Dear design office,

We run the parcel hubs of the national post. The stops and diverter gates on our sorting lines need a compact guided pneumatic cylinder that pushes a tool straight and keeps it from turning. We buy by open tender, about 4,000 a year, and aim at 120 euros each, delivered. Seals and guide bearings must be catalogue sizes, so that any depot can buy spares.

The stroke is 25 mm. We need about 295 N of theoretical push at 6 bar and at least 220 N back, at up to 0.8 m/s. Supply is filtered air at 1.5 to 10 bar; with no tool on, it must start at 1.5 bar. It carries 10 kg. The tool face sees 100 N across the stroke, or 60 N acting 50 mm in front of it, and a torque of 1.67 N m about the stroke. Each end must absorb 0.3 J without outside stops; our valves have exhaust throttles. When new, the tool face may turn by 0.1 degrees either way at most. Some units stand at unheated docks at -20 °C, others beside shrink tunnels at 80 °C.

Retracted, it has room 105 mm wide, 50 mm high and 110 mm long. One fitter changes it overhead, so 1.5 kg is the limit.

Our brackets are already drilled. They take four screws, 35 mm across and 20 mm along the stroke: M5 from above, or M6 from below with 9 mm centring sleeves. Others hold one side by four M5 at 35 x 20 mm, with two 7 mm sleeves midway, 20 mm apart. Tools use four M6 at 40 x 20 mm with 9 mm sleeves. We also need rear mounting by M5, to a pattern you choose. Each air connection is G1/8, offered both on top and on the side away from the bracket. Our proximity switches for T-slot size 8 must sense both ends from the top.

Regards,
Line Equipment Purchasing

---

**What the gate asks of the slide**

A push of 295 N at 6 bar needs 295 / 0.6 = 492 mm² of piston. A 25 mm bore gives 491 mm²; a 20 mm bore would give only 188 N. A 10 mm piston rod leaves 412 mm² on the return side, or 247 N. A 14 mm rod would leave 202 N and miss the target.

The side loads are worst with the tool fully out. Its face then stands 39 mm before the body, so the 60 N load acts 89 mm before it. The 10 kg payload held sideways weighs 98 N, which the 100 N case covers only with its centre of mass at the tool face. With the centre 50 mm further out, the 60 N case allows about 6 kg.

**Three rods side by side**

The piston rod should push and nothing else, so separate rods must guide. With one guide rod, 34 mm from the piston rod, 0.084 mm of play would let the tool turn by 0.14 degrees. Two guides, one above and one below the cylinder, would need 28.4 mm for the retaining ring groove and 2 x 22 mm for bushes: 72 mm before any walls, against 50 mm allowed.

I put one guide on each side, 68 mm apart. The bracket screws, 35 mm across, pass between cylinder and guides and keep about 4 mm of metal to the inner bush seats. The body becomes 95 mm wide and 44 mm high.

**Getting air past the guides**

Each chamber needs a port on top and one on the far side. A 4 mm drilling starts in the side port, crosses the foot of the top port and opens into the cylinder. It has to pass over a guide bush. I therefore set the guides 19 mm above the underside and the piston axis at 24 mm. The front drilling then runs 2 mm above its bush seat; with the guides at 24 mm it would cut into it.

At 0.8 m/s the air in the drilling moves at 0.8 x 491 / 12.6 = 31 m/s. Two plugs close the top ports as delivered. The side threads are 9.5 mm deep, for fittings with 6 mm of thread. There are no cables in the unit; the hoses stay still with the body.

**Plain guides and a hundredth of a millimetre**

Even compact ball bushes for 16 mm rods are 24 mm outside, which would leave 1 mm under the front air drilling. They also cost more than sintered bronze, and the price aim settles it: two bought bronze bushes per rod.

The front bush is 22 mm outside and 16 mm long, the inner one 20 mm by 25 mm. Their centres lie 37.5 mm apart. With 100 N at the extended tool face, the front pair carries 100 x (39 + 45.5) / 37.5 = 225 N. That is 113 N per bush, or 0.44 N/mm². The inner bush is smaller because a 22 mm seat would leave only 0.2 mm under the side centring holes; 20 mm leaves 1.2 mm.

The rods are hardened, chromed f7 bar, used as bought. A mandrel sizes the pressed bushes to E7, so play is 0.048 to 0.084 mm. At 80 °C it grows by about 0.009 mm, and the tool can turn by 0.093 / 68 rad, or 0.08 degrees.

The yoke is aluminium, like the body. A steel one would grow less, by 11.5e-6 x 68 x 60 = 0.047 mm at 80 °C. At the least play, that would leave 0.048 + 0.009 - 0.047 = 0.010 mm for errors of pitch, and the guides could bind. It would also weigh about 0.2 kg more. The aluminium yoke follows the body, so the guides are tightest at -20 °C, where 0.048 - 0.009 x 40 / 60 = 0.042 mm remains. The front bush seats hold their pitch within 0.01 mm either way, and the rods are screwed to the yoke in a ground setting gauge.

The yoke's M6 threads see frequent tool changes, so they are steel wire inserts, 9 mm long, at some cost. The piston rod's screw, at 6 N m, presses the yoke onto 31 mm² of rod end with 6 / (0.2 x 0.006) / 31 = 160 N/mm², against about 240 N/mm² at yield.

**Seals that never cross a sharp edge**

The piston runs in the honed body itself, with no liner. It is 24.4 mm across, so only its acetal wear ring and nitrile seal touch the bore. A magnet ring behind them works the switches through 2.6 mm of wall.

Each end of the bore steps from 27 to 26 to 25 mm through 30 degree cones. A cap O-ring, 26.6 mm across on its cap, passes the retaining ring groove untouched. The piston seal, 25.5 mm free, passes the air opening in the 26 mm seat.

The rod has 0.08 mm of play in its bush, against 0.066 mm in the guides at mid-tolerance. It also floats in a 10.5 mm seat in the yoke until its screw is tightened. At that play, this leaves the side load to the guides.

**Stopping inside the cylinder**

A TPU pad in each piston face meets the cap. It must absorb 0.3 J and also the work of the air: 491 N over an estimated 1 mm is 0.49 J. The peak is about 2 x 0.79 / 0.001 = 1,600 N. The retaining ring bears on 56 mm² of ledge, or 29 N/mm². The M5 piston screw, at 4 N m, clamps with about 4 / (0.2 x 0.005) = 4,000 N, so the joint stays closed.

**A rear pattern between the ports**

The rear M5 holes go at 64 x 34 mm. There they keep about 2 mm of wall to the top port on one side and to the side port and air drilling on the other. A rear bracket must leave holes for the guide rods, which stand 13 mm out when retracted. That length keeps both bushes filled at full stroke.

**What 4,000 a year pays for**

It pays for an extrusion die, which gives the body its outline and switch slots, and for two small moulds, for pads and wear rings. The body is 6063-T6; in steel it alone would weigh about 1.6 kg. Its mounting faces are milled first and all three bores are cut from them in one clamping. The air drillings come before the bore is cut, so boring removes their burrs. Caps and piston are turned from 6061-T6, the piston rod from stainless 303. The yoke is milled from 6061-T6 flat bar and anodised.

**Assembly and service**

Inner bushes go in from the front to a shoulder, then the front bushes. The rear cap and its ring follow. The front cap slides onto the rod from the piston end, so its seal never meets the spanner flats. Piston, rod and cap enter together, and the front retaining ring follows. The yoke comes next with its thread inserts and guide rods, and of its three screws the piston rod's is tightened last. Then the top ports are plugged. Four 9 mm centring sleeves, two for the bracket and two for the tool, and two of 7 mm are supplied loose. For service, a pick lifts out each retaining ring by its slanted end.

**Check against the brief**

- **Stroke and force:** met, 25 mm, 295 N out and 247 N back before friction.
- **Speed of 0.8 m/s, start at 1.5 bar:** to be tested.
- **Supply up to 10 bar:** met for static strength, with 1 x 13 / 2.1 = 6 N/mm² in the wall under the switch slots, against about 170 at yield.
- **Side loads and torque:** met by calculation; the torque adds 1,670 / 68 = 25 N per rod. A front bush then carries (50 + 25) x 84.5 / 37.5 = 169 N, or 0.66 N/mm². Times 0.8 m/s that is 0.53, against about 1.8 for oil-soaked bronze.
- **10 kg:** met along the stroke from (98 + 4) / 41.2 = 2.5 bar, with the slide's own weight but before friction. Held sideways, it is met only with the centre of mass at the tool face; 50 mm in front, the limit is about 6 kg. The buyer must say where the centre lies and the least pressure for lifting.
- **0.3 J at each end:** to be tested. With 10 kg the throttles must bring arrival below 0.24 m/s. At 0.8 m/s, 0.3 J allows 0.94 kg in all, of which the slide itself takes about 0.45 kg.
- **Turning:** met, 0.08 degrees about the stroke at worst, of 0.1 allowed.
- **-20 to 80 °C:** not shown yet for the guides' play. At -20 °C, 0.042 - 0.010 = 0.032 mm is left after the error of the front bush seats; the inner seats, the bushes' eccentricity and the gauge need tolerances and must come off it too. The rest is to be tested. The bushes carry oil rated for -40 to 120 °C.
- **Room:** met, 95 x 44 x 98 mm retracted, of 105 x 50 x 110, without air fittings. Whether these may stand out of that space is a question for the buyer.
- **Mass:** met by estimate, about 1.1 kg of 1.5, to be weighed.
- **Brackets, tools and ports:** sizes met. From above, an M5 screw has only 0.1 mm of play in its 5.1 mm hole, but the general tolerance lets the 35 mm pitch err by 0.3 mm. These holes and all sleeve seats need position tolerances first; then the fit on brackets already drilled is to be tested.
- **Switches:** the slots are there; the signal at both ends is to be tested.
- **Catalogue spares:** met for the sizes of seals and guide bushes, but the bushes' oil is to order and new ones need the sizing mandrel. Pads and wear ring are our own mouldings.
- **120 euros:** not costed; it must be priced before the tender. The extrusion, the plain bushes and the bar used as bought serve it.

These weak spots stay open. The guides have no wipers against dust, and the body must make room for them before the front bushes. The body is only 0.9 mm thick between the retaining ring grooves and the switch slots; its fatigue under repeated stops must be worked out. The front pad lands partly on the end of the rod bush, which needs the same sum.

Two others are hazards, and I don't accept them. The yoke closes to 2 mm from the body at full force and can crush a finger, so the line must guard that gap before it runs. Brackets and tools leave no room for a guard on the unit itself, and a warning goes in each box. A raised load sinks when the air is vented. Units that lift are supplied with a pilot-operated check valve with a manual release, for the port that carries the load, which adds cost and bulk.

The model below has no valve, and I release no unit for lifting without one.

design.py (build123d, millimetres) builds the pieces and their assembly, and ends with product, the parts list, where each made piece names the folder of its shop programs. Its other words: bodies: what moves as one, the first standing still; joins: how the copies of a body hold; joints: a tree, each at 0 in the pose drawn; flexible: thin and springy; stops: copies that meet at the end of a range; order: each copy with the way it comes from, and how far; show: about six seconds of the product at work; stands: false if it is held, hung or bolted down; mounted: what a wall, door or bench holds; beside: lies by the product; yearly: how many are made in a year; spec: the ratings, loads, sizes and flows of such a product; drives: what moves each axis; tools: tool points with their payload; tolerances: datums, sizes and fits that matter, by piece.

FILE: design.py
"""Guided pneumatic cylinder: 25 mm bore, 25 mm stroke, double acting, plain guide bearings, elastic cushions."""

import math

from build123d import *


# Every piece is built with z along the rods. Depths count from the body's front face, heights from its underside.

# The axis
BORE = 25
STROKE = 25
OUT = 13
PISTON_HEIGHT = 24
GUIDE_PITCH = 68
GUIDE_PITCH_BAND = 0.02  # of the front bush seats in the body
GUIDE_HEIGHT = 19
RATED_BAR, PEAK_BAR = 6, 10

# Threads and edges
M5 = {"d": 5, "pitch": 0.8, "core": 4.2, "mouth": 6.2}
M6 = {"d": 6, "pitch": 1, "core": 5.1, "mouth": 6.6}
M6_INSERT = {"d": 7.3, "pitch": 1, "core": 6.3, "mouth": 7.6}  # the hole for a wire thread insert M6
G1_8 = {"d": 9.728, "pitch": 0.907, "core": 8.8, "mouth": 10.4}  # ISO 228 G1/8
DRILL_POINT = 140
EDGE_BREAK = 0.3
LEAD_ANGLE = 30  # lead-in for seals, and the cones of the caps

# Body: an extruded profile
BODY_W, BODY_H, BODY_L = 95, 44, 71
BODY_CHAMFER = 1
SLOT_PITCH = 10
SLOT_MOUTH, SLOT_W, SLOT_DEPTH = 5.4, 6.5, 5  # slot 8 for T-slot proximity switches
SLOT_LIP, SLOT_UNDERCUT, SLOT_R = 1, 0.6, 0.4
MARK_W, MARK_DEPTH = 0.8, 0.3  # the die's witness line in the floor of one slot
MOUTH_D = 27  # holds the circlip groove, and lets a cap's O-ring (26.6) by untouched
FRONT_RING_DEPTH, REAR_RING_DEPTH = 3, 2.5
MOUTH_PAST_RING = 1  # from the circlip's inner face to the cone
CAP_SEAT_D = 26  # the air ways open here, where the piston seal (25.5) passes clear of them
FRONT_SEAT_DEPTH, REAR_SEAT_DEPTH = 19.5, 14  # 1 past the air ways
GUIDE_CLEAR_D = 18  # round the rod at the rear face
GUIDE_SPAN = 58  # depth of the inner bush's shoulder

# Body: mounting faces
MOUNT_PITCH = 35
MOUNT_DEPTHS = (26, 46)
MOUNT_CBORE_D, MOUNT_CBORE_DEPTH = 9, 5.7  # for ISO 4762 M5 heads
MOUNT_THREAD = 14  # M6 from the underside
SIDE_PITCH = 35
SIDE_THREAD, SIDE_DRILL = 10, 12.5
REAR_PITCH_X, REAR_PITCH_H = 64, 34  # 2 of wall to the rear ports and their air way
REAR_THREAD, REAR_DRILL = 13, 14.5  # 2 d of full thread between the countersink and the tap's lead
REAR_SLEEVE_PITCH = 36
LARGE_SLEEVE = {"d": 9, "bore": 6.4, "length": 4, "seat": 2.1}  # centring sleeve 9 h7 in a seat 9 H7
SMALL_SLEEVE = {"d": 7, "bore": 5.3, "length": 3, "seat": 1.6}  # centring sleeve 7 h7 in a seat 7 H7
SLEEVE_PLAY, SLEEVE_CHAMFER = 0.01, 0.3
LARGE_SLEEVES, SMALL_SLEEVES = 4, 2  # supplied loose
SLEEVE_X, SLEEVE_Y, SLEEVE_STEP = 60, 16, 10
SLEEVE_PILOT_D = 6  # the drill whose point shows in the floor of a small seat

# Body: air ways
PORT_X = 22.5
PORT_DEPTHS = (15, 61.5)
TOP_PORT_THREAD, TOP_PORT_DRILL = 11, 12.5  # tapped 3 past the end of a flush plug
SIDE_PORT_HEIGHTS = (35.5, 34)  # the front one clears the guide bush, the rear air way passes under an M5 hole
SIDE_PORT_THREAD, SIDE_PORT_DRILL = 9.5, 11  # for fittings with 6 of thread
AIR_D, AIR_REACH = 4, 43  # cross drilling over the guide bore
AIR_SHIFT, AIR_DROP = 1.5, 1.5  # off the side port's axis: toward the piston, clear of the cap's O-ring, and down

# Yoke
YOKE_W, YOKE_H, YOKE_T = 93, 42, 12
YOKE_CORNER, YOKE_CHAMFER = 1.2, 0.5
YOKE_GAP = 2  # to the body when retracted
YOKE_CBORE_D, YOKE_CBORE_DEPTH, YOKE_HOLE_D = 11, 6.5, 6.6
TOOL_PITCH_X, TOOL_PITCH_H = 40, 20
TOOL_INSERT_L, TOOL_INSERT_SINK = 9, 0.5  # steel threads for the tool's screws, sunk below the floor of the sleeve seat
ROD_SEAT_DEPTH = 2
ROD_FLOAT_D = 10.5  # the piston rod finds its own place before its screw is tightened

# Rods
GUIDE_D = 16
GUIDE_UNDER = 0.025  # chromed bar as sold, the middle of f7
GUIDE_L, GUIDE_CHAMFER = 88, 0.8  # the rods stand 13 out of the rear face when retracted
ROD_D = 10
ROD_PLAY = 0.08  # more than the guides have, so that they take the side load
ROD_LEAD_L, ROD_LEAD = 1.1, 0.4  # 20 degree lead-in for the seals
ROD_FLATS, ROD_FLATS_L = 9, 6.5  # a 9 mm spanner has 4.5 of them behind the yoke
YOKE_THREAD, YOKE_DRILL = 15, 17.5
PISTON_THREAD, PISTON_DRILL = 12, 14

# Bought bushes, ISO 2795: bore, outside, length
FRONT_BUSH = (GUIDE_D, 22, 16)
INNER_BUSH = (GUIDE_D, 20, 25)
ROD_BUSH = (ROD_D, 14, 10)
BUSH_CHAMFER = 0.4
BUSH_PRESS = 0.045  # they are sold s7 outside, for seats H7, and close to H7 inside when pressed in
BUSH_SIZING = 0.04  # the mandrel sizes the guide bushes to E7: their play takes up errors of pitch, and is least at -20 C

# Bought rings and seals. Rubber is drawn as sold, reaching into the faces that squeeze it
RING_T, RING_B, RING_GAP, RING_END_ANGLE = 1.2, 2.4, 5.5, 30  # bore circlip 27 of constant section
RING_GROOVE_D, RING_GROOVE_W = 28.4, 1.3  # groove to DIN 472
CORD, CORD_GROOVE_W, CORD_GROOVE_DEPTH = 1.5, 2, 1.2  # all O-rings, squeezed 17 to 20 %
CAP_O_RING_D = 23
ROD_SEAL_D, ROD_SEAL_H, ROD_WIPER_H, ROD_SEAL_GROOVE_W = 14, 3.1, 3.7, 3.5
PISTON_SEAL_D, PISTON_SEAL_W, PISTON_SEAL_GROOVE_W = 18, 2.25, 2.5
LIP_PRESS = 0.25  # on each lip: the piston seal is squeezed 12 %, the rod seal 18 %
MAGNET_D, MAGNET_BORE, MAGNET_W, MAGNET_GROOVE_W, MAGNET_SPLIT = 24.4, 20, 3, 3.15, 0.5

# Piston
PISTON_D, PISTON_L = 24.4, 13  # only its wear ring and seal touch the bore
PISTON_END_LAND, PISTON_LAND = 1.35, 1
PISTON_SEAT_DEPTH, PISTON_O_RING_DEPTH = 5.5, 2.5
PISTON_HOLE_D, PISTON_CBORE_D, PISTON_CBORE_DEPTH = 5.5, 10.5, 4
WEAR_D, WEAR_BORE, WEAR_W, WEAR_GROOVE_W = 24.8, 22, 2.4, 2.65
WEAR_GAP, WEAR_SLANT = 1.8, 30
PAD_SEAT_D, PAD_SEAT_DEPTH, PAD_GROOVE_D, PAD_GROOVE_W = 17, 1.6, 18, 0.8
PAD_BORE, PAD_PROUD, PAD_PLAY, PAD_DRAFT, PAD_R = 11, 1.5, 0.1, 2, 0.4
PAD_VENTS, PAD_VENT_D = 3, 1.6  # air reaches the whole piston face while a pad lies on its cap

# Caps
CAP_D, CAP_RIM_D = 25.95, 26.8  # the rim lies between the circlip and the cone of the mouth
CAP_PLAY = 0.2  # along the bore, so that the circlip snaps in
CAP_NOSE_D, CAP_NECK_D = 25.2, 20  # air passes round the neck
CAP_LAND = 2.5  # between the circlip's face and the O-ring
FRONT_FLANGE_L, REAR_FLANGE_L = 8.8, 5.3  # they end short of the air ways
CAP_BOSS_D = 19
FRONT_BOSS_H, REAR_BOSS_H = 1, 3.2
WIPER_D, WIPER_LAND, ROD_CLEAR_D = 12, 1.2, 10.4
POCKET_D, POCKET_DEPTH = 11, 4  # clears the head of the piston screw even with the pad squeezed flat
CHAMBER_FRONT = 19.5

# Bought screws and plugs
SCREW_L = 16
SCREW_TIP = 0.6
YOKE_HEAD_D, YOKE_HEAD_H = 10, 6  # ISO 14579 M6
LOBE_OUTER, LOBE_INNER, LOBE_R, LOBE_DEPTH = 5.6, 4.05, 1.1, 2.8  # ISO 10664 no. 30
PISTON_HEAD_D, PISTON_HEAD_H, PISTON_KEY, PISTON_KEY_DEPTH = 8.5, 5, 4, 2.75  # ISO 4762 M5
WASHER = (5.3, 10, 1)  # ISO 7089 M5
SPRING_WASHER = (5.6, 8.8, 1.6)  # DIN 7980 M5
PLUG_L, PLUG_KEY, PLUG_KEY_DEPTH = 8, 5, 4  # DIN 906 R1/8; its 1:16 taper is drawn plain
PLUG_MOUTH, PLUG_FLOOR_D = 6.4, 4.8  # the cones at the mouth and in the floor of its socket

# Sizes that follow from these
MID_HEIGHT = BODY_H / 2
LEAD_SLOPE = math.tan(math.radians(LEAD_ANGLE))
FRONT_MOUTH_DEPTH, REAR_MOUTH_DEPTH = (depth + RING_T + MOUTH_PAST_RING for depth in (FRONT_RING_DEPTH, REAR_RING_DEPTH))
CAP_RIM_L = MOUTH_PAST_RING + (MOUTH_D - CAP_RIM_D) / 2 / LEAD_SLOPE - CAP_PLAY
CAP_CONE_L = (CAP_RIM_D - CAP_D) / 2 / LEAD_SLOPE
CAP_NOSE_L = (CAP_D - CAP_NOSE_D) / 2 / LEAD_SLOPE
CAP_GROOVE_D = CAP_SEAT_D - 2 * CORD_GROOVE_DEPTH
CHAMBER_REAR = CHAMBER_FRONT + STROKE + PISTON_L + 2 * PAD_PROUD
FRONT_CAP_AT = FRONT_RING_DEPTH + RING_T
REAR_CAP_AT = BODY_L - REAR_RING_DEPTH - RING_T
FRONT_CAP = {"boss": FRONT_BOSS_H, "flange": FRONT_FLANGE_L, "length": CHAMBER_FRONT - FRONT_CAP_AT}
REAR_CAP = {"boss": REAR_BOSS_H, "flange": REAR_FLANGE_L, "length": REAR_CAP_AT - CHAMBER_REAR}
WEAR_AT = PISTON_END_LAND
SEAL_AT = WEAR_AT + WEAR_GROOVE_W + PISTON_LAND
MAGNET_AT = SEAL_AT + PISTON_SEAL_GROOVE_W + PISTON_LAND
PISTON_GROOVES = [(WEAR_AT, WEAR_GROOVE_W, WEAR_BORE), (SEAL_AT, PISTON_SEAL_GROOVE_W, PISTON_SEAL_D), (MAGNET_AT, MAGNET_GROOVE_W, MAGNET_BORE)]
YOKE_AT = -YOKE_GAP - OUT - YOKE_T
RODS_AT = YOKE_AT + YOKE_T - ROD_SEAT_DEPTH
PISTON_AT = CHAMBER_REAR - PAD_PROUD - PISTON_L - OUT
ROD_L = PISTON_AT + PISTON_SEAT_DEPTH - RODS_AT
WASHER_AT = PISTON_AT + PISTON_L - PISTON_CBORE_DEPTH
AIR_DEPTHS = (PORT_DEPTHS[0] + AIR_SHIFT, PORT_DEPTHS[1] - AIR_SHIFT)

# The faces of body and yoke, and the holes on each in that face's own x and y
SIDES = (-1, 1)
FRONT = Plane.XY
REAR = Plane((0, 0, -BODY_L), x_dir=(-1, 0, 0), z_dir=(0, 0, -1))
TOP = Plane((0, BODY_H, 0), x_dir=(1, 0, 0), z_dir=(0, 1, 0))
UNDERSIDE = Plane((0, 0, 0), x_dir=(-1, 0, 0), z_dir=(0, -1, 0))
MOUNT_SIDE = Plane((-BODY_W / 2, 0, 0), x_dir=(0, 0, 1), z_dir=(-1, 0, 0))
PORT_SIDE = Plane((BODY_W / 2, 0, 0), x_dir=(0, 0, -1), z_dir=(1, 0, 0))
YOKE_BACK = Plane((0, 0, -YOKE_T), x_dir=(-1, 0, 0), z_dir=(0, 0, -1))
PISTON_AXIS = (0, PISTON_HEIGHT)
GUIDE_AXES = [(side * GUIDE_PITCH / 2, GUIDE_HEIGHT) for side in SIDES]
ROD_AXES = [GUIDE_AXES[0], PISTON_AXIS, GUIDE_AXES[1]]
MOUNT_HOLES = [(side * MOUNT_PITCH / 2, depth) for side in SIDES for depth in MOUNT_DEPTHS]
SIDE_HOLES = [(-depth, MID_HEIGHT + side * SIDE_PITCH / 2) for depth in MOUNT_DEPTHS for side in SIDES]
SIDE_SEATS = [(-depth, MID_HEIGHT) for depth in MOUNT_DEPTHS]
REAR_HOLES = [(across * REAR_PITCH_X / 2, MID_HEIGHT + up * REAR_PITCH_H / 2) for across in SIDES for up in SIDES]
REAR_SEATS = [(side * REAR_SLEEVE_PITCH / 2, MID_HEIGHT) for side in SIDES]
TOP_PORTS = [(PORT_X, depth) for depth in PORT_DEPTHS]
SIDE_PORTS = list(zip(PORT_DEPTHS, SIDE_PORT_HEIGHTS))
AIR_WAYS = [(depth, height - AIR_DROP) for depth, height in zip(AIR_DEPTHS, SIDE_PORT_HEIGHTS)]
TOOL_HOLES = [(across * TOOL_PITCH_X / 2, MID_HEIGHT + up * TOOL_PITCH_H / 2) for across in SIDES for up in SIDES]
SLEEVE_PLACES = [Location((SLEEVE_X, SLEEVE_Y + k * SLEEVE_STEP, 0)) for k in range(LARGE_SLEEVES + SMALL_SLEEVES)]

UPWARD = (Align.CENTER, Align.CENTER, Align.MIN)
DOWNWARD = (Align.CENTER, Align.CENTER, Align.MAX)


def point_length(d):
    return d / 2 / math.tan(math.radians(DRILL_POINT / 2))


def on(face, places):
    return Locations(*[face.location * Location(place) for place in places])


def flat_hole(d, depth, lead=0):
    """A flat-bottomed hole, with a 45 degree lead-in."""
    Cylinder(d / 2, depth, align=DOWNWARD, mode=Mode.SUBTRACT)
    if lead:
        Cone(d / 2, d / 2 + lead, lead, align=DOWNWARD, mode=Mode.SUBTRACT)


def drilled_hole(d, depth):
    flat_hole(d, depth)
    with Locations((0, 0, -depth)):
        Cone(0, d / 2, point_length(d), align=DOWNWARD, mode=Mode.SUBTRACT)


def thread(size, depth):
    flat_hole(size["d"], depth, (size["mouth"] - size["d"]) / 2)


def tapped_hole(size, thread_depth, drill_depth):
    drilled_hole(size["core"], drill_depth)
    thread(size, thread_depth)


def small_sleeve_seat():
    drilled_hole(SLEEVE_PILOT_D, SMALL_SLEEVE["seat"])
    flat_hole(SMALL_SLEEVE["d"], SMALL_SLEEVE["seat"])


def inner_groove(d, depth, width):
    with Locations((0, 0, -depth)):
        Cylinder(d / 2, width, align=DOWNWARD, mode=Mode.SUBTRACT)


def lead_in(wide, narrow, depth):
    with Locations((0, 0, -depth)):
        Cone(narrow / 2, wide / 2, (wide - narrow) / 2 / LEAD_SLOPE, align=DOWNWARD, mode=Mode.SUBTRACT)


def cap_seat(ring_depth, mouth_depth, seat_depth):
    """An end of the bore, in two steps. The first cone stops the cap and leads its O-ring in, the second leads the piston seal in."""
    flat_hole(MOUTH_D, mouth_depth, EDGE_BREAK)
    inner_groove(RING_GROOVE_D, ring_depth, RING_GROOVE_W)
    lead_in(MOUTH_D, CAP_SEAT_D, mouth_depth)
    flat_hole(CAP_SEAT_D, seat_depth)
    lead_in(CAP_SEAT_D, BORE, seat_depth)


def plate_outline(width, height, corner):
    with BuildSketch(mode=Mode.PRIVATE) as outline:
        with Locations((0, MID_HEIGHT)):
            Rectangle(width, height)
        chamfer(outline.vertices(), corner)
    return outline.sketch


def sensor_slots():
    """Both slots, drawn on past the top face so that their lips are rounded."""
    floor, lip = BODY_H - SLOT_DEPTH, BODY_H - SLOT_LIP
    flank = [(SLOT_W / 2, floor), (SLOT_W / 2, lip - SLOT_UNDERCUT), (SLOT_MOUTH / 2, lip), (SLOT_MOUTH / 2, BODY_H), (SLOT_W / 2 + SLOT_LIP, BODY_H),
             (SLOT_W / 2 + SLOT_LIP, BODY_H + SLOT_LIP)]
    with BuildSketch(mode=Mode.PRIVATE) as slots:
        with Locations(*[(side * SLOT_PITCH / 2, 0) for side in SIDES]):
            Polygon(*flank, *[(-x, height) for x, height in reversed(flank)], align=None)
        fillet(slots.vertices(), SLOT_R)
        with Locations((-SLOT_PITCH / 2, floor)):
            Polygon((-MARK_W / 2, 0), (0, -MARK_DEPTH), (MARK_W / 2, 0), align=None)
    return slots.sketch


def make_body():
    with BuildPart() as body:
        extrude(plate_outline(BODY_W, BODY_H, BODY_CHAMFER), amount=-BODY_L)
        chamfer(body.edges().filter_by(Plane.XY), EDGE_BREAK)
        extrude(sensor_slots(), amount=BODY_L, dir=(0, 0, -1), mode=Mode.SUBTRACT)
        # cylinder bore
        with on(FRONT, [PISTON_AXIS]):
            flat_hole(BORE, BODY_L)
            cap_seat(FRONT_RING_DEPTH, FRONT_MOUTH_DEPTH, FRONT_SEAT_DEPTH)
        with on(REAR, [PISTON_AXIS]):
            cap_seat(REAR_RING_DEPTH, REAR_MOUTH_DEPTH, REAR_SEAT_DEPTH)
        # guide bores, stepped so that each bush has a shoulder
        with on(FRONT, GUIDE_AXES):
            flat_hole(GUIDE_CLEAR_D, BODY_L)
            flat_hole(INNER_BUSH[1], GUIDE_SPAN)
            flat_hole(FRONT_BUSH[1], FRONT_BUSH[2], EDGE_BREAK)
            with Locations((0, 0, -FRONT_BUSH[2])):
                flat_hole(INNER_BUSH[1], EDGE_BREAK, EDGE_BREAK)
        # mounting from above or below
        with on(TOP, MOUNT_HOLES):
            flat_hole(MOUNT_CBORE_D, MOUNT_CBORE_DEPTH)
            with Locations((0, 0, -MOUNT_CBORE_DEPTH)):
                flat_hole(M6["core"], BODY_H, (M5["mouth"] - M6["core"]) / 2)
        with on(UNDERSIDE, MOUNT_HOLES):
            flat_hole(LARGE_SLEEVE["d"], LARGE_SLEEVE["seat"], EDGE_BREAK)
            flat_hole(M6["d"], MOUNT_THREAD)
        # mounting by the side or the rear
        with on(MOUNT_SIDE, SIDE_HOLES):
            tapped_hole(M5, SIDE_THREAD, SIDE_DRILL)
        with on(MOUNT_SIDE, SIDE_SEATS):
            small_sleeve_seat()
        with on(REAR, REAR_HOLES):
            tapped_hole(M5, REAR_THREAD, REAR_DRILL)
        with on(REAR, REAR_SEATS):
            small_sleeve_seat()
        # two G1/8 ports to each chamber, and the drilling that joins them to the bore
        with on(TOP, TOP_PORTS):
            flat_hole(G1_8["core"], TOP_PORT_DRILL)
            thread(G1_8, TOP_PORT_THREAD)
        with on(PORT_SIDE, SIDE_PORTS):
            flat_hole(G1_8["core"], SIDE_PORT_DRILL)
            thread(G1_8, SIDE_PORT_THREAD)
        with on(PORT_SIDE, AIR_WAYS):
            drilled_hole(AIR_D, AIR_REACH)
    return body.part


def make_yoke():
    with BuildPart() as yoke:
        extrude(plate_outline(YOKE_W, YOKE_H, YOKE_CORNER), amount=-YOKE_T)
        chamfer(yoke.edges().filter_by(Plane.XY), YOKE_CHAMFER)
        with on(FRONT, ROD_AXES):
            flat_hole(YOKE_HOLE_D, YOKE_T)
            flat_hole(YOKE_CBORE_D, YOKE_CBORE_DEPTH)
        with on(FRONT, TOOL_HOLES):
            flat_hole(LARGE_SLEEVE["d"], LARGE_SLEEVE["seat"])
            with Locations((0, 0, -LARGE_SLEEVE["seat"])):
                thread(M6_INSERT, YOKE_T)
        with on(YOKE_BACK, TOOL_HOLES):
            thread(M6_INSERT, YOKE_T)
        with on(YOKE_BACK, GUIDE_AXES):
            flat_hole(GUIDE_D, ROD_SEAT_DEPTH, EDGE_BREAK)
        with on(YOKE_BACK, [PISTON_AXIS]):
            flat_hole(ROD_FLOAT_D, ROD_SEAT_DEPTH, EDGE_BREAK)
    return yoke.part


def make_guide_rod():
    with BuildPart() as rod:
        Cylinder((GUIDE_D - GUIDE_UNDER) / 2, GUIDE_L, align=DOWNWARD)
        chamfer(rod.edges().filter_by(GeomType.CIRCLE).sort_by(Axis.Z)[0], GUIDE_CHAMFER)
        chamfer(rod.edges().filter_by(GeomType.CIRCLE).sort_by(Axis.Z)[-1], EDGE_BREAK)
        tapped_hole(M6, YOKE_THREAD, YOKE_DRILL)
    return rod.part


def make_piston_rod():
    r = (ROD_D - ROD_PLAY) / 2
    with BuildPart() as rod:
        with BuildSketch(Plane.XZ):
            Polygon((0, 0), (0, -ROD_L), (r - ROD_LEAD, -ROD_L), (r, ROD_LEAD_L - ROD_L), (r, -ROD_LEAD_L), (r - ROD_LEAD, 0), align=None)
        revolve(axis=Axis.Z)
        tapped_hole(M6, YOKE_THREAD, YOKE_DRILL)
        with Locations(Location((0, 0, -ROD_L), (180, 0, 0))):
            tapped_hole(M5, PISTON_THREAD, PISTON_DRILL)
        with Locations(*[(side * (ROD_FLATS + ROD_D) / 2, 0) for side in SIDES]):
            Box(ROD_D, ROD_D, ROD_FLATS_L, align=DOWNWARD, mode=Mode.SUBTRACT)
    return rod.part


def make_piston():
    back = Location((0, 0, -PISTON_L), (180, 0, 0))
    with BuildPart() as piston:
        Cylinder(PISTON_D / 2, PISTON_L, align=DOWNWARD)
        chamfer(piston.edges().filter_by(GeomType.CIRCLE), EDGE_BREAK)
        with BuildSketch(Plane.XZ):  # grooves for wear ring, seal and magnet
            for depth, width, root in PISTON_GROOVES:
                with Locations((root / 2, -depth)):
                    Rectangle(PISTON_D / 2, width, align=(Align.MIN, Align.MAX))
        revolve(axis=Axis.Z, mode=Mode.SUBTRACT)
        with Locations(Location(), back):  # undercut seats for the pads
            flat_hole(PAD_SEAT_D, PAD_SEAT_DEPTH, EDGE_BREAK)
            inner_groove(PAD_GROOVE_D, PAD_SEAT_DEPTH - PAD_GROOVE_W, PAD_GROOVE_W)
        with Locations((0, 0, -PAD_SEAT_DEPTH)):
            flat_hole(ROD_D, PISTON_SEAT_DEPTH - PAD_SEAT_DEPTH, EDGE_BREAK)
        inner_groove(ROD_D + 2 * CORD_GROOVE_DEPTH, PISTON_O_RING_DEPTH, CORD_GROOVE_W)
        flat_hole(PISTON_HOLE_D, PISTON_L)
        with Locations(back):
            flat_hole(PISTON_CBORE_D, PISTON_CBORE_DEPTH)
    return piston.part


def cap_section(cap):
    """Half section of an end cap. The circlip bears on z = 0, and the neck points into the cylinder."""
    boss, flange, length = cap["boss"], cap["flange"], cap["length"]
    nose = flange + CAP_NOSE_L
    with BuildSketch(Plane.XZ, mode=Mode.PRIVATE) as section:
        Polygon((0, boss), (0, -length), (CAP_NECK_D / 2 - EDGE_BREAK, -length), (CAP_NECK_D / 2, EDGE_BREAK - length), (CAP_NECK_D / 2, -nose),
                (CAP_NOSE_D / 2, -nose), (CAP_D / 2, -flange), (CAP_D / 2, -CAP_RIM_L - CAP_CONE_L), (CAP_RIM_D / 2, -CAP_RIM_L), (CAP_RIM_D / 2, 0),
                (CAP_BOSS_D / 2, 0), (CAP_BOSS_D / 2, boss - EDGE_BREAK), (CAP_BOSS_D / 2 - EDGE_BREAK, boss), align=None)
        with Locations((CAP_GROOVE_D / 2, -CAP_LAND)):
            Rectangle(CORD, CORD_GROOVE_W, align=(Align.MIN, Align.MAX), mode=Mode.SUBTRACT)
    return section.sketch


def make_front_cap():
    with BuildPart() as cap:
        revolve(cap_section(FRONT_CAP), axis=Axis.Z)
        with Locations((0, 0, FRONT_BOSS_H)):
            flat_hole(ROD_CLEAR_D, FRONT_BOSS_H + FRONT_CAP["length"])
            flat_hole(WIPER_D, WIPER_LAND, EDGE_BREAK)
            inner_groove(ROD_SEAL_D, WIPER_LAND, ROD_SEAL_GROOVE_W)
        with Locations(Location((0, 0, -FRONT_CAP["length"]), (180, 0, 0))):
            flat_hole(ROD_BUSH[1], ROD_BUSH[2], EDGE_BREAK)
    return cap.part


def make_rear_cap():
    with BuildPart() as cap:
        revolve(cap_section(REAR_CAP), axis=Axis.Z)
        with Locations(Location((0, 0, -REAR_CAP["length"]), (180, 0, 0))):
            flat_hole(POCKET_D, POCKET_DEPTH)
    return cap.part


def make_cushion_pad():
    """Its foot snaps into the undercut of the piston's face."""
    height, foot = PAD_SEAT_DEPTH + PAD_PROUD, PAD_GROOVE_W - PAD_PLAY / 2
    foot_r, side_r = (PAD_GROOVE_D - PAD_PLAY) / 2, (PAD_SEAT_D - PAD_PLAY) / 2
    lean = math.tan(math.radians(PAD_DRAFT))
    with BuildPart() as pad:
        with BuildSketch(Plane.XZ) as section:
            Polygon((PAD_BORE / 2 + lean * height, 0), (foot_r, 0), (foot_r - lean * foot, foot), (side_r, foot),
                    (side_r - lean * (height - foot), height), (PAD_BORE / 2, height), align=None)
            fillet(section.vertices().group_by(Axis.Y)[-1], PAD_R)
        revolve(axis=Axis.Z)
        with Locations((0, 0, height)), PolarLocations(side_r, PAD_VENTS):
            Cylinder(PAD_VENT_D / 2, side_r, rotation=(0, 90, 0), mode=Mode.SUBTRACT)
    return pad.part


def make_wear_ring():
    with BuildPart() as ring:
        Cylinder(WEAR_D / 2, WEAR_W)
        Cylinder(WEAR_BORE / 2, WEAR_W, mode=Mode.SUBTRACT)
        with Locations(Location((0, WEAR_D / 2, 0), (0, WEAR_SLANT, 0))):
            Box(WEAR_GAP, WEAR_D / 2, 3 * WEAR_W, mode=Mode.SUBTRACT)
    return ring.part


def make_sleeve(size):
    with BuildPart() as sleeve:
        Cylinder((size["d"] - SLEEVE_PLAY) / 2, size["length"], align=UPWARD)
        chamfer(sleeve.edges().filter_by(GeomType.CIRCLE), SLEEVE_CHAMFER)
        Cylinder(size["bore"] / 2, size["length"], align=UPWARD, mode=Mode.SUBTRACT)
    return sleeve.part


def make_large_sleeve():
    return make_sleeve(LARGE_SLEEVE)


def make_small_sleeve():
    return make_sleeve(SMALL_SLEEVE)


# Bought parts


def make_bush(bore, outside, length, sizing=0):
    with BuildPart() as bush:
        Cylinder((outside + BUSH_PRESS) / 2, length, align=UPWARD)
        Cylinder((bore + sizing) / 2, length, align=UPWARD, mode=Mode.SUBTRACT)
        chamfer(bush.edges().filter_by(GeomType.CIRCLE), BUSH_CHAMFER)
    return bush.part


def make_circlip():
    """It lies on the groove's floor all round, and has no lugs, so it clears the cap's boss. A pick lifts it out by a slanted end."""
    outer = RING_GROOVE_D / 2
    inner = outer - RING_B
    flare = 2 * RING_B * math.tan(math.radians(RING_END_ANGLE))
    with BuildPart() as ring:
        with BuildSketch():
            Circle(outer)
            Circle(inner, mode=Mode.SUBTRACT)
            end = [(RING_GAP / 2, 0), (RING_GAP / 2, -inner), (RING_GAP / 2 + flare, -outer - RING_B)]
            Polygon(*[(-x, y) for x, y in end], *reversed(end), align=None, mode=Mode.SUBTRACT)
        extrude(amount=RING_T)
    return ring.part


def make_o_ring(bore):
    with BuildPart() as ring:
        Torus((bore + CORD) / 2, CORD / 2)
    return ring.part


def make_piston_seal():
    """Double-acting profile seal: a round bead on the bore and one on the groove's floor, with a springy waist."""
    inner, outer, w = PISTON_SEAL_D / 2 - LIP_PRESS, BORE / 2 + LIP_PRESS, PISTON_SEAL_W
    with BuildPart() as seal:
        with BuildSketch(Plane.XZ):
            with Locations(((inner + outer) / 2, 0)):
                SlotOverall(outer - inner, w)
                with Locations(*[(0, side * w / 2) for side in SIDES]):
                    Circle(w / 5, mode=Mode.SUBTRACT)
        revolve(axis=Axis.Z)
    return seal.part


def make_rod_seal():
    """U-cup with a wiper lip. Its heel lies on z = 0, the wiper above it, and the cup opens toward the air below."""
    r, w, h = ROD_D / 2, (ROD_SEAL_D - ROD_D) / 2, ROD_SEAL_H
    wiper = ROD_WIPER_H - h
    with BuildPart() as seal:
        with BuildSketch(Plane.XZ):
            Polygon((r + w, 0), (r + 0.45 * w, 0), (r + 0.15 * w, wiper), (r - LIP_PRESS / 2, wiper), (r + 0.1 * w, -0.15 * h), (r + 0.1 * w, -0.45 * h),
                    (r - LIP_PRESS, -0.85 * h), (r + 0.1 * w, -h), (r + 0.3 * w, -h), (r + 0.5 * w, -0.5 * h), (r + 0.7 * w, -h), (r + 0.9 * w, -h),
                    (r + w + LIP_PRESS, -0.85 * h), (r + w, -0.45 * h), align=None)
        revolve(axis=Axis.Z)
    return seal.part


def make_magnet():
    with BuildPart() as magnet:
        Cylinder(MAGNET_D / 2, MAGNET_W)
        Cylinder(MAGNET_BORE / 2, MAGNET_W, mode=Mode.SUBTRACT)
        with Locations((0, -MAGNET_D / 2)):
            Box(MAGNET_SPLIT, MAGNET_D / 2, MAGNET_W, mode=Mode.SUBTRACT)
    return magnet.part


def screw_blank(d, head_d, head_h):
    with BuildPart(mode=Mode.PRIVATE) as screw:
        Cylinder(head_d / 2, head_h, align=UPWARD)
        Cylinder(d / 2, SCREW_L, align=DOWNWARD)
        rims = screw.edges().filter_by(GeomType.CIRCLE).sort_by(Axis.Z)
        chamfer([rims[0], rims[-1]], SCREW_TIP)
    return screw.part


def make_yoke_screw():
    with BuildPart() as screw:
        add(screw_blank(M6["d"], YOKE_HEAD_D, YOKE_HEAD_H))
        with BuildSketch(Plane.XY.offset(YOKE_HEAD_H)) as socket:
            Circle(LOBE_OUTER / 2)
            with PolarLocations(LOBE_INNER / 2 + LOBE_R, 6):
                Circle(LOBE_R, mode=Mode.SUBTRACT)
            fillet(socket.vertices().filter_by(lambda v: math.hypot(v.X, v.Y) > (LOBE_INNER + LOBE_OUTER) / 4), EDGE_BREAK)
        extrude(amount=-LOBE_DEPTH, mode=Mode.SUBTRACT)
    return screw.part


def make_piston_screw():
    with BuildPart() as screw:
        add(screw_blank(M5["d"], PISTON_HEAD_D, PISTON_HEAD_H))
        with BuildSketch(Plane.XY.offset(PISTON_HEAD_H)):
            RegularPolygon(PISTON_KEY / 2, 6, major_radius=False)
        extrude(amount=-PISTON_KEY_DEPTH, mode=Mode.SUBTRACT)
    return screw.part


def make_washer(bore, outside, thickness):
    with BuildPart() as washer:
        Cylinder(outside / 2, thickness, align=UPWARD)
        Cylinder(bore / 2, thickness, align=UPWARD, mode=Mode.SUBTRACT)
    return washer.part


def make_spring_washer():
    _, outside, thickness = SPRING_WASHER
    with BuildPart() as washer:
        add(make_washer(*SPRING_WASHER))
        with Locations(Location((outside / 2, 0, thickness / 2), (30, 0, 0))):
            Box(outside / 2, EDGE_BREAK, 4 * thickness, mode=Mode.SUBTRACT)
    return washer.part


def make_port_plug():
    with BuildPart() as plug:
        Cylinder(G1_8["d"] / 2, PLUG_L, align=DOWNWARD)
        chamfer(plug.edges().filter_by(GeomType.CIRCLE), SCREW_TIP)
        Cone(0, PLUG_MOUTH / 2, PLUG_MOUTH / 2, align=DOWNWARD, mode=Mode.SUBTRACT)
        with BuildSketch():
            RegularPolygon(PLUG_KEY / 2, 6, major_radius=False)
        extrude(amount=-PLUG_KEY_DEPTH, mode=Mode.SUBTRACT)
        with Locations((0, 0, -PLUG_KEY_DEPTH)):
            Cone(0, PLUG_FLOOR_D / 2, point_length(PLUG_FLOOR_D), align=DOWNWARD, mode=Mode.SUBTRACT)
    return plug.part


def make_tool_insert():
    """Wire thread insert, drawn as a plain sleeve."""
    with BuildPart() as insert:
        Cylinder(M6_INSERT["d"] / 2, TOOL_INSERT_L, align=DOWNWARD)
        Cylinder(M6["d"] / 2, TOOL_INSERT_L, align=DOWNWARD, mode=Mode.SUBTRACT)
    return insert.part


def forward(axis, depth):
    """A place on a rod's axis, with the piece's z toward the yoke."""
    return Location((axis[0], depth, axis[1]), (90, 0, 0))


def backward(axis, depth):
    return Location((axis[0], depth, axis[1]), (-90, 0, 0))

if __name__ == "__main__":
    guide_rod, yoke_screw, pad, plug = make_guide_rod(), make_yoke_screw(), make_cushion_pad(), make_port_plug()
    front_bush, inner_bush = make_bush(*FRONT_BUSH, BUSH_SIZING), make_bush(*INNER_BUSH, BUSH_SIZING)
    circlip, cap_o_ring = make_circlip(), make_o_ring(CAP_O_RING_D)
    large_sleeve, small_sleeve, tool_insert = make_large_sleeve(), make_small_sleeve(), make_tool_insert()
    assembly = Compound(children=[
        forward((0, 0), 0) * make_body(),  # Body-1
        *[backward(axis, 0) * front_bush for axis in GUIDE_AXES],  # Front guide bush
        *[forward(axis, GUIDE_SPAN) * inner_bush for axis in GUIDE_AXES],  # Inner guide bush
        forward(PISTON_AXIS, FRONT_CAP_AT) * make_front_cap(),  # Front cap-1
        forward(PISTON_AXIS, CHAMBER_FRONT) * make_bush(*ROD_BUSH),  # Rod bush-1
        forward(PISTON_AXIS, FRONT_CAP_AT - FRONT_BOSS_H + WIPER_LAND) * make_rod_seal(),  # Rod seal-1
        forward(PISTON_AXIS, FRONT_CAP_AT + CAP_LAND + CORD_GROOVE_W / 2) * cap_o_ring,  # Cap O-ring-1
        forward(PISTON_AXIS, FRONT_CAP_AT) * circlip,  # Circlip-1
        backward(PISTON_AXIS, REAR_CAP_AT) * make_rear_cap(),  # Rear cap-1
        backward(PISTON_AXIS, REAR_CAP_AT - CAP_LAND - CORD_GROOVE_W / 2) * cap_o_ring,  # Cap O-ring-2
        forward(PISTON_AXIS, REAR_CAP_AT + RING_T) * circlip,  # Circlip-2
        *[Location((x, depth, BODY_H)) * plug for x, depth in TOP_PORTS],  # Port plug
        forward(PISTON_AXIS, PISTON_AT) * make_piston(),  # Piston-1
        forward(PISTON_AXIS, PISTON_AT + WEAR_AT + WEAR_GROOVE_W / 2) * make_wear_ring(),  # Wear ring-1
        forward(PISTON_AXIS, PISTON_AT + SEAL_AT + PISTON_SEAL_GROOVE_W / 2) * make_piston_seal(),  # Piston seal-1
        forward(PISTON_AXIS, PISTON_AT + MAGNET_AT + MAGNET_GROOVE_W / 2) * make_magnet(),  # Magnet ring-1
        forward(PISTON_AXIS, PISTON_AT + PISTON_O_RING_DEPTH + CORD_GROOVE_W / 2) * make_o_ring(ROD_D),  # Piston O-ring-1
        forward(PISTON_AXIS, PISTON_AT + PAD_SEAT_DEPTH) * pad,  # Cushion pad-1
        backward(PISTON_AXIS, PISTON_AT + PISTON_L - PAD_SEAT_DEPTH) * pad,  # Cushion pad-2
        backward(PISTON_AXIS, WASHER_AT) * make_washer(*WASHER),  # Washer-1
        backward(PISTON_AXIS, WASHER_AT + WASHER[2]) * make_spring_washer(),  # Spring washer-1
        backward(PISTON_AXIS, WASHER_AT + WASHER[2] + SPRING_WASHER[2]) * make_piston_screw(),  # Piston screw-1
        forward(PISTON_AXIS, RODS_AT) * make_piston_rod(),  # Piston rod-1
        *[forward(axis, RODS_AT) * guide_rod for axis in GUIDE_AXES],  # Guide rod
        forward((0, 0), YOKE_AT) * make_yoke(),  # Yoke-1
        *[forward(axis, YOKE_AT + LARGE_SLEEVE["seat"] + TOOL_INSERT_SINK) * tool_insert for axis in TOOL_HOLES],  # Tool insert
        *[forward(axis, YOKE_AT + YOKE_CBORE_DEPTH) * yoke_screw for axis in ROD_AXES],  # Yoke screw
        *[place * large_sleeve for place in SLEEVE_PLACES[:LARGE_SLEEVES]],  # Centring sleeve 9
        *[place * small_sleeve for place in SLEEVE_PLACES[LARGE_SLEEVES:]],  # Centring sleeve 7
    ])

PISTON_AREA = math.pi * BORE ** 2 / 4
RATED_FORCE, PEAK_FORCE = round(PISTON_AREA * RATED_BAR / 10), round(PISTON_AREA * PEAK_BAR / 10)
FROM_FRONT, FROM_REAR, FROM_ABOVE = [0, -1, 0], [0, 1, 0], [0, 0, 1]
TOOL_INSERTS = [f"Tool insert-{k + 1}" for k in range(len(TOOL_HOLES))]
SLEEVES = [f"Centring sleeve 9-{k + 1}" for k in range(LARGE_SLEEVES)] + [f"Centring sleeve 7-{k + 1}" for k in range(SMALL_SLEEVES)]
# The drive works from -20 to 80 C, so its bushes are ordered with a low-temperature oil that suits nitrile, polyurethane and acetal
BRONZE = {"material": "sintered bronze SINT-A50, oil-soaked with synthetic PAO oil for -40 to 120 C", "finish": "bronze"}
TOOL_POINT = [0, YOKE_AT, MID_HEIGHT]
YOKE_TORQUE = 1670  # N mm about the stroke axis
IMPACT_FORCE = 1600  # N, about, when a pad of 90 Shore A takes the rated 0.3 J at 10 bar

product = {
    "name": "Guided pneumatic cylinder, 25 mm bore, 25 mm stroke",
    "yearly": 4000,
    "pieces": {
        "Body": {"folder": "body", "material": "aluminium 6063-T6", "finish": "#b4bcbd anodised aluminium"},
        "Yoke": {"folder": "yoke", "material": "aluminium 6061-T6", "finish": "#b4bcbd anodised aluminium"},
        "Guide rod": {"folder": "guide_rod", "material": "hardened shaft steel", "finish": "chrome"},
        "Piston rod": {"folder": "piston_rod", "material": "stainless steel 303", "finish": "polished stainless steel"},
        "Piston": {"folder": "piston", "material": "aluminium 6061-T6", "finish": "aluminium"},
        "Front cap": {"folder": "front_cap", "material": "aluminium 6061-T6", "finish": "anodised aluminium"},
        "Rear cap": {"folder": "rear_cap", "material": "aluminium 6061-T6", "finish": "anodised aluminium"},
        "Cushion pad": {"folder": "cushion_pad", "material": "TPU", "finish": "#2f6db5 plastic"},
        "Wear ring": {"folder": "wear_ring", "material": "acetal (POM)", "finish": "white plastic", "flexible": True},
        "Centring sleeve 9": {"folder": "large_sleeve", "material": "stainless steel 303", "finish": "stainless steel"},
        "Centring sleeve 7": {"folder": "small_sleeve", "material": "stainless steel 303", "finish": "stainless steel"},
        "Front guide bush": {"bought": "sintered bronze bush 16 x 22 x 16", **BRONZE, "grams": 18.9},
        "Inner guide bush": {"bought": "sintered bronze bush 16 x 20 x 25", **BRONZE, "grams": 18.6},
        "Rod bush": {"bought": "sintered bronze bush 10 x 14 x 10", **BRONZE, "grams": 5},
        "Circlip": {"bought": "constant-section bore circlip 27 x 1.2, without lugs, groove 28.4 x 1.3", "material": "spring steel", "finish": "blackened spring steel",
                    "grams": 1.7, "flexible": True},
        "Cap O-ring": {"bought": "ORING 23x1.5", "material": "rubber NBR", "finish": "black rubber"},
        "Piston O-ring": {"bought": "ORING 10x1.5", "material": "rubber NBR", "finish": "black rubber"},
        "Piston seal": {"bought": "pneumatic piston seal 25 x 18 x 2.25, double acting, NBR, 12 bar", "material": "rubber NBR", "finish": "black rubber", "grams": 0.6},
        "Rod seal": {"bought": "pneumatic rod seal with wiper 10 x 14 x 3.1/3.7, polyurethane, 16 bar", "material": "polyurethane rubber, 90 Shore A", "finish": "black rubber", "grams": 0.3},
        "Magnet ring": {"bought": "split piston magnet ring 24.4 x 20 x 3, rubber-bonded ferrite, magnetised along", "material": "rubber NBR with ferrite filler",
                        "finish": "dark grey rubber", "grams": 1.7},
        "Yoke screw": {"bought": "hexalobular socket cap screw ISO 14579 M6x16, T30, class 8.8", "material": "steel", "finish": "zinc steel", "grams": 6.7,
                       "threads": [{"male": True, "d": M6["d"], "pitch": M6["pitch"], "from": [0, 0, 0], "to": [0, 0, -SCREW_L]}]},
        "Tool insert": {"bought": "wire thread insert M6 x 9, DIN 8140", "material": "stainless steel 304", "finish": "stainless steel", "grams": 0.7,
                        "threads": [{"male": True, "d": M6_INSERT["d"], "pitch": M6_INSERT["pitch"], "from": [0, 0, 0], "to": [0, 0, -TOOL_INSERT_L]},
                                    {"male": False, "d": M6["d"], "pitch": M6["pitch"], "from": [0, 0, 0], "to": [0, 0, -TOOL_INSERT_L]}]},
        "Piston screw": {"bought": "ISO4762 M5x16"},
        "Washer": {"bought": "ISO7089 M5"},
        "Spring washer": {"bought": "spring lock washer M5, DIN 7980, square section, 5.1 x 8.8 x 1.6", "material": "zinc steel", "finish": "zinc steel", "grams": 0.42},
        "Port plug": {"bought": "taper screw plug DIN906 R1/8, nickel-plated brass, hexagon socket 5, with thread sealant", "material": "brass", "finish": "nickel", "grams": 3.9,
                      "threads": [{"male": True, "d": G1_8["d"], "pitch": G1_8["pitch"], "taper": "1:16", "from": [0, 0, 0], "to": [0, 0, -PLUG_L]}]},
    },
    "bodies": {
        "housing": ["Body-1"],
        "carriage": ["Yoke-1", "Guide rod-1", "Guide rod-2", "Piston rod-1", "Yoke screw-1", "Yoke screw-2", "Yoke screw-3", "Piston-1", "Wear ring-1",
                     "Piston seal-1", "Magnet ring-1", "Piston O-ring-1", "Cushion pad-1", "Cushion pad-2", "Washer-1", "Spring washer-1", "Piston screw-1",
                     *TOOL_INSERTS],
    },
    "joins": [
        *[[f"{bush} guide bush-{k}", "Body-1", "press"] for bush in ("Front", "Inner") for k in (1, 2)],
        ["Rod bush-1", "Front cap-1", "press"],
        ["Cushion pad-1", "Piston-1", "snap"],
        ["Cushion pad-2", "Piston-1", "snap"],
    ],
    "joints": [{"name": "stroke", "type": "slide", "on": "housing", "moves": "carriage", "at": [0, 0, PISTON_HEIGHT], "axis": FROM_FRONT, "range": [-OUT, STROKE - OUT]}],
    # A pad gives about 1 mm under the rated impact, and the front one lands on the end of the rod bush as well as on the cap
    "stops": [
        {"joint": "stroke", "at": -OUT, "between": ["Cushion pad-2", "Rear cap-1"]},
        {"joint": "stroke", "at": STROKE - OUT, "between": ["Cushion pad-1", "Front cap-1"]},
    ],
    # Supply: air at 1.5 to 10 bar from the machine's 5/2 valve. The rear side port drives the yoke out, the front one draws it back.
    # There is no electric part and no cable: proximity switches for the two slots are sold separately, and the machine's dump valve is the stop.
    # The yoke closes on the body to 2 mm with full force: the machine has to guard that gap.
    # These are the outward forces at 6 and 10 bar, before friction; inward they are 247 and 412 N
    "drives": [{"joint": "stroke", "by": ["Body-1", "Piston-1"], "rated": RATED_FORCE, "peak": PEAK_FORCE, "speed": 800}],
    # With the full payload the machine's throttles must bring it to each end at 0.24 m/s or less (0.3 J).
    "tools": [{"on": "Yoke-1", "at": TOOL_POINT, "payload_kg": 10}],
    # The front cap goes onto the rod from the piston end, so its seal never meets the spanner flats. Seals go in greased.
    "order": [
        {"put": ["Body-1"]},
        {"put": ["Inner guide bush-1", "Inner guide bush-2"], "from": FROM_FRONT, "travel": 65},
        {"put": ["Front guide bush-1", "Front guide bush-2"], "from": FROM_FRONT, "travel": 25},
        {"group": "rear cap", "steps": [
            {"put": ["Rear cap-1"]},
            {"put": ["Cap O-ring-2"], "from": FROM_FRONT, "travel": 15},
        ]},
        {"put": ["@rear cap"], "from": FROM_REAR, "travel": 20},
        {"put": ["Circlip-2"], "from": FROM_REAR, "travel": 15},
        {"group": "screw set", "steps": [
            {"put": ["Piston screw-1"]},
            {"put": ["Spring washer-1"], "from": FROM_FRONT, "travel": 20},
            {"put": ["Washer-1"], "from": FROM_FRONT, "travel": 20},
        ]},
        {"group": "piston", "steps": [
            {"put": ["Piston-1"]},
            {"put": ["Piston O-ring-1"], "from": FROM_FRONT, "travel": 15},
            {"put": ["Piston seal-1"], "from": FROM_FRONT, "travel": 15},
            {"put": ["Magnet ring-1"], "from": FROM_REAR, "travel": 15},
            {"put": ["Wear ring-1"], "from": FROM_FRONT, "travel": 15},
            {"put": ["Cushion pad-1"], "from": FROM_FRONT, "travel": 15},
            {"put": ["Cushion pad-2"], "from": FROM_REAR, "travel": 15},
        ]},
        {"group": "front cap", "steps": [
            {"put": ["Front cap-1"]},
            {"put": ["Rod bush-1"], "from": FROM_REAR, "travel": 15},
            {"put": ["Rod seal-1"], "from": FROM_FRONT, "travel": 15},
            {"put": ["Cap O-ring-1"], "from": FROM_REAR, "travel": 15},
        ]},
        {"group": "rod set", "steps": [
            {"put": ["Piston rod-1"]},
            {"put": ["@front cap"], "from": FROM_REAR, "travel": 45},
            {"put": ["@piston"], "from": FROM_REAR, "travel": 15},
            {"put": ["@screw set"], "from": FROM_REAR, "travel": 25},  # 4 N m, with the rod held by its flats
        ]},
        {"put": ["@rod set"], "from": FROM_FRONT, "travel": 60},
        {"put": ["Circlip-1"], "from": FROM_FRONT, "travel": 30},
        {"group": "yoke", "steps": [
            {"put": ["Yoke-1"]},
            {"put": TOOL_INSERTS, "from": FROM_FRONT, "travel": 20},
            {"put": ["Guide rod-1", "Guide rod-2"], "from": FROM_REAR, "travel": 15},
            {"put": ["Yoke screw-1", "Yoke screw-3"], "from": FROM_FRONT, "travel": 30},  # 8 N m, with both rods clamped at their pitch in a ground setting gauge
        ]},
        {"put": ["@yoke"], "from": FROM_FRONT, "travel": 95},
        {"put": ["Yoke screw-2"], "from": FROM_FRONT, "travel": 30},  # 6 N m, last, so that the guides locate the yoke
        {"put": ["Port plug-1", "Port plug-2"], "from": FROM_ABOVE, "travel": 15},  # 5 N m
        {"put": SLEEVES, "from": FROM_ABOVE, "travel": 15},
    ],
    "show": [
        {"move": {"stroke": -OUT}, "seconds": 0.8},
        {"move": {"stroke": STROKE - OUT}, "seconds": 1.2},
        {"move": {"stroke": -OUT}, "seconds": 1.2},
        {"move": {"stroke": STROKE - OUT}, "seconds": 0.8},
        {"move": {"stroke": -OUT}, "seconds": 0.8},
        {"move": {"stroke": 0}, "seconds": 1},
    ],
    # The second guide bore is placed from the first
    "tolerances": {"Body": {"general": "ISO 2768-mK", "datums": [[0, GUIDE_HEIGHT / 4, 0], [*GUIDE_AXES[0], -FRONT_BUSH[2] / 2], [0, 0, -BODY_L / 2]],
                            "features": [{"at": [*GUIDE_AXES[1], -FRONT_BUSH[2] / 2], "d": FRONT_BUSH[1], "size": "H7", "position": GUIDE_PITCH_BAND}]}},
    "stands": False,  # it is bolted to its machine, by the underside, the side or the rear
    "mounted": ["Body-1"],
    "beside": SLEEVES,  # they come in a bag, and go into their seats when the unit and its tool are bolted on
    "spec": {
        "grams": 1100,
        "mates": [["Body-1", "G1/8"], ["Body-1", "M6"], ["Body-1", "M5"], ["Tool insert-1", "M6"]],
        "loads": [
            {"in": "Body-1", "bar": PEAK_BAR},
            {"on": "Yoke-1", "newtons": 100, "way": [0, 0, -1], "at": TOOL_POINT},
            {"on": "Yoke-1", "newtons": 60, "way": [1, 0, 0], "at": [0, YOKE_AT - 50, MID_HEIGHT]},
            {"on": "Yoke-1", "newtons": round(YOKE_TORQUE / (YOKE_W / 2)), "way": [0, 0, -1], "at": [YOKE_W / 2, YOKE_AT, MID_HEIGHT]},
            {"on": "Yoke-1", "newtons": PEAK_FORCE, "way": FROM_REAR, "at": TOOL_POINT},
            {"on": "Yoke-1", "newtons": IMPACT_FORCE, "way": FROM_FRONT, "at": TOOL_POINT},
        ],
        "flows": [{"of": "air", "bar": PEAK_BAR, "in": [BODY_W / 2 - 2, *port], "out": [0, chamber, PISTON_HEIGHT - (BORE + CAP_NECK_D) / 4]}
                  for port, chamber in zip(SIDE_PORTS, (CHAMBER_FRONT - 1, CHAMBER_REAR + 0.4))],
    },
}
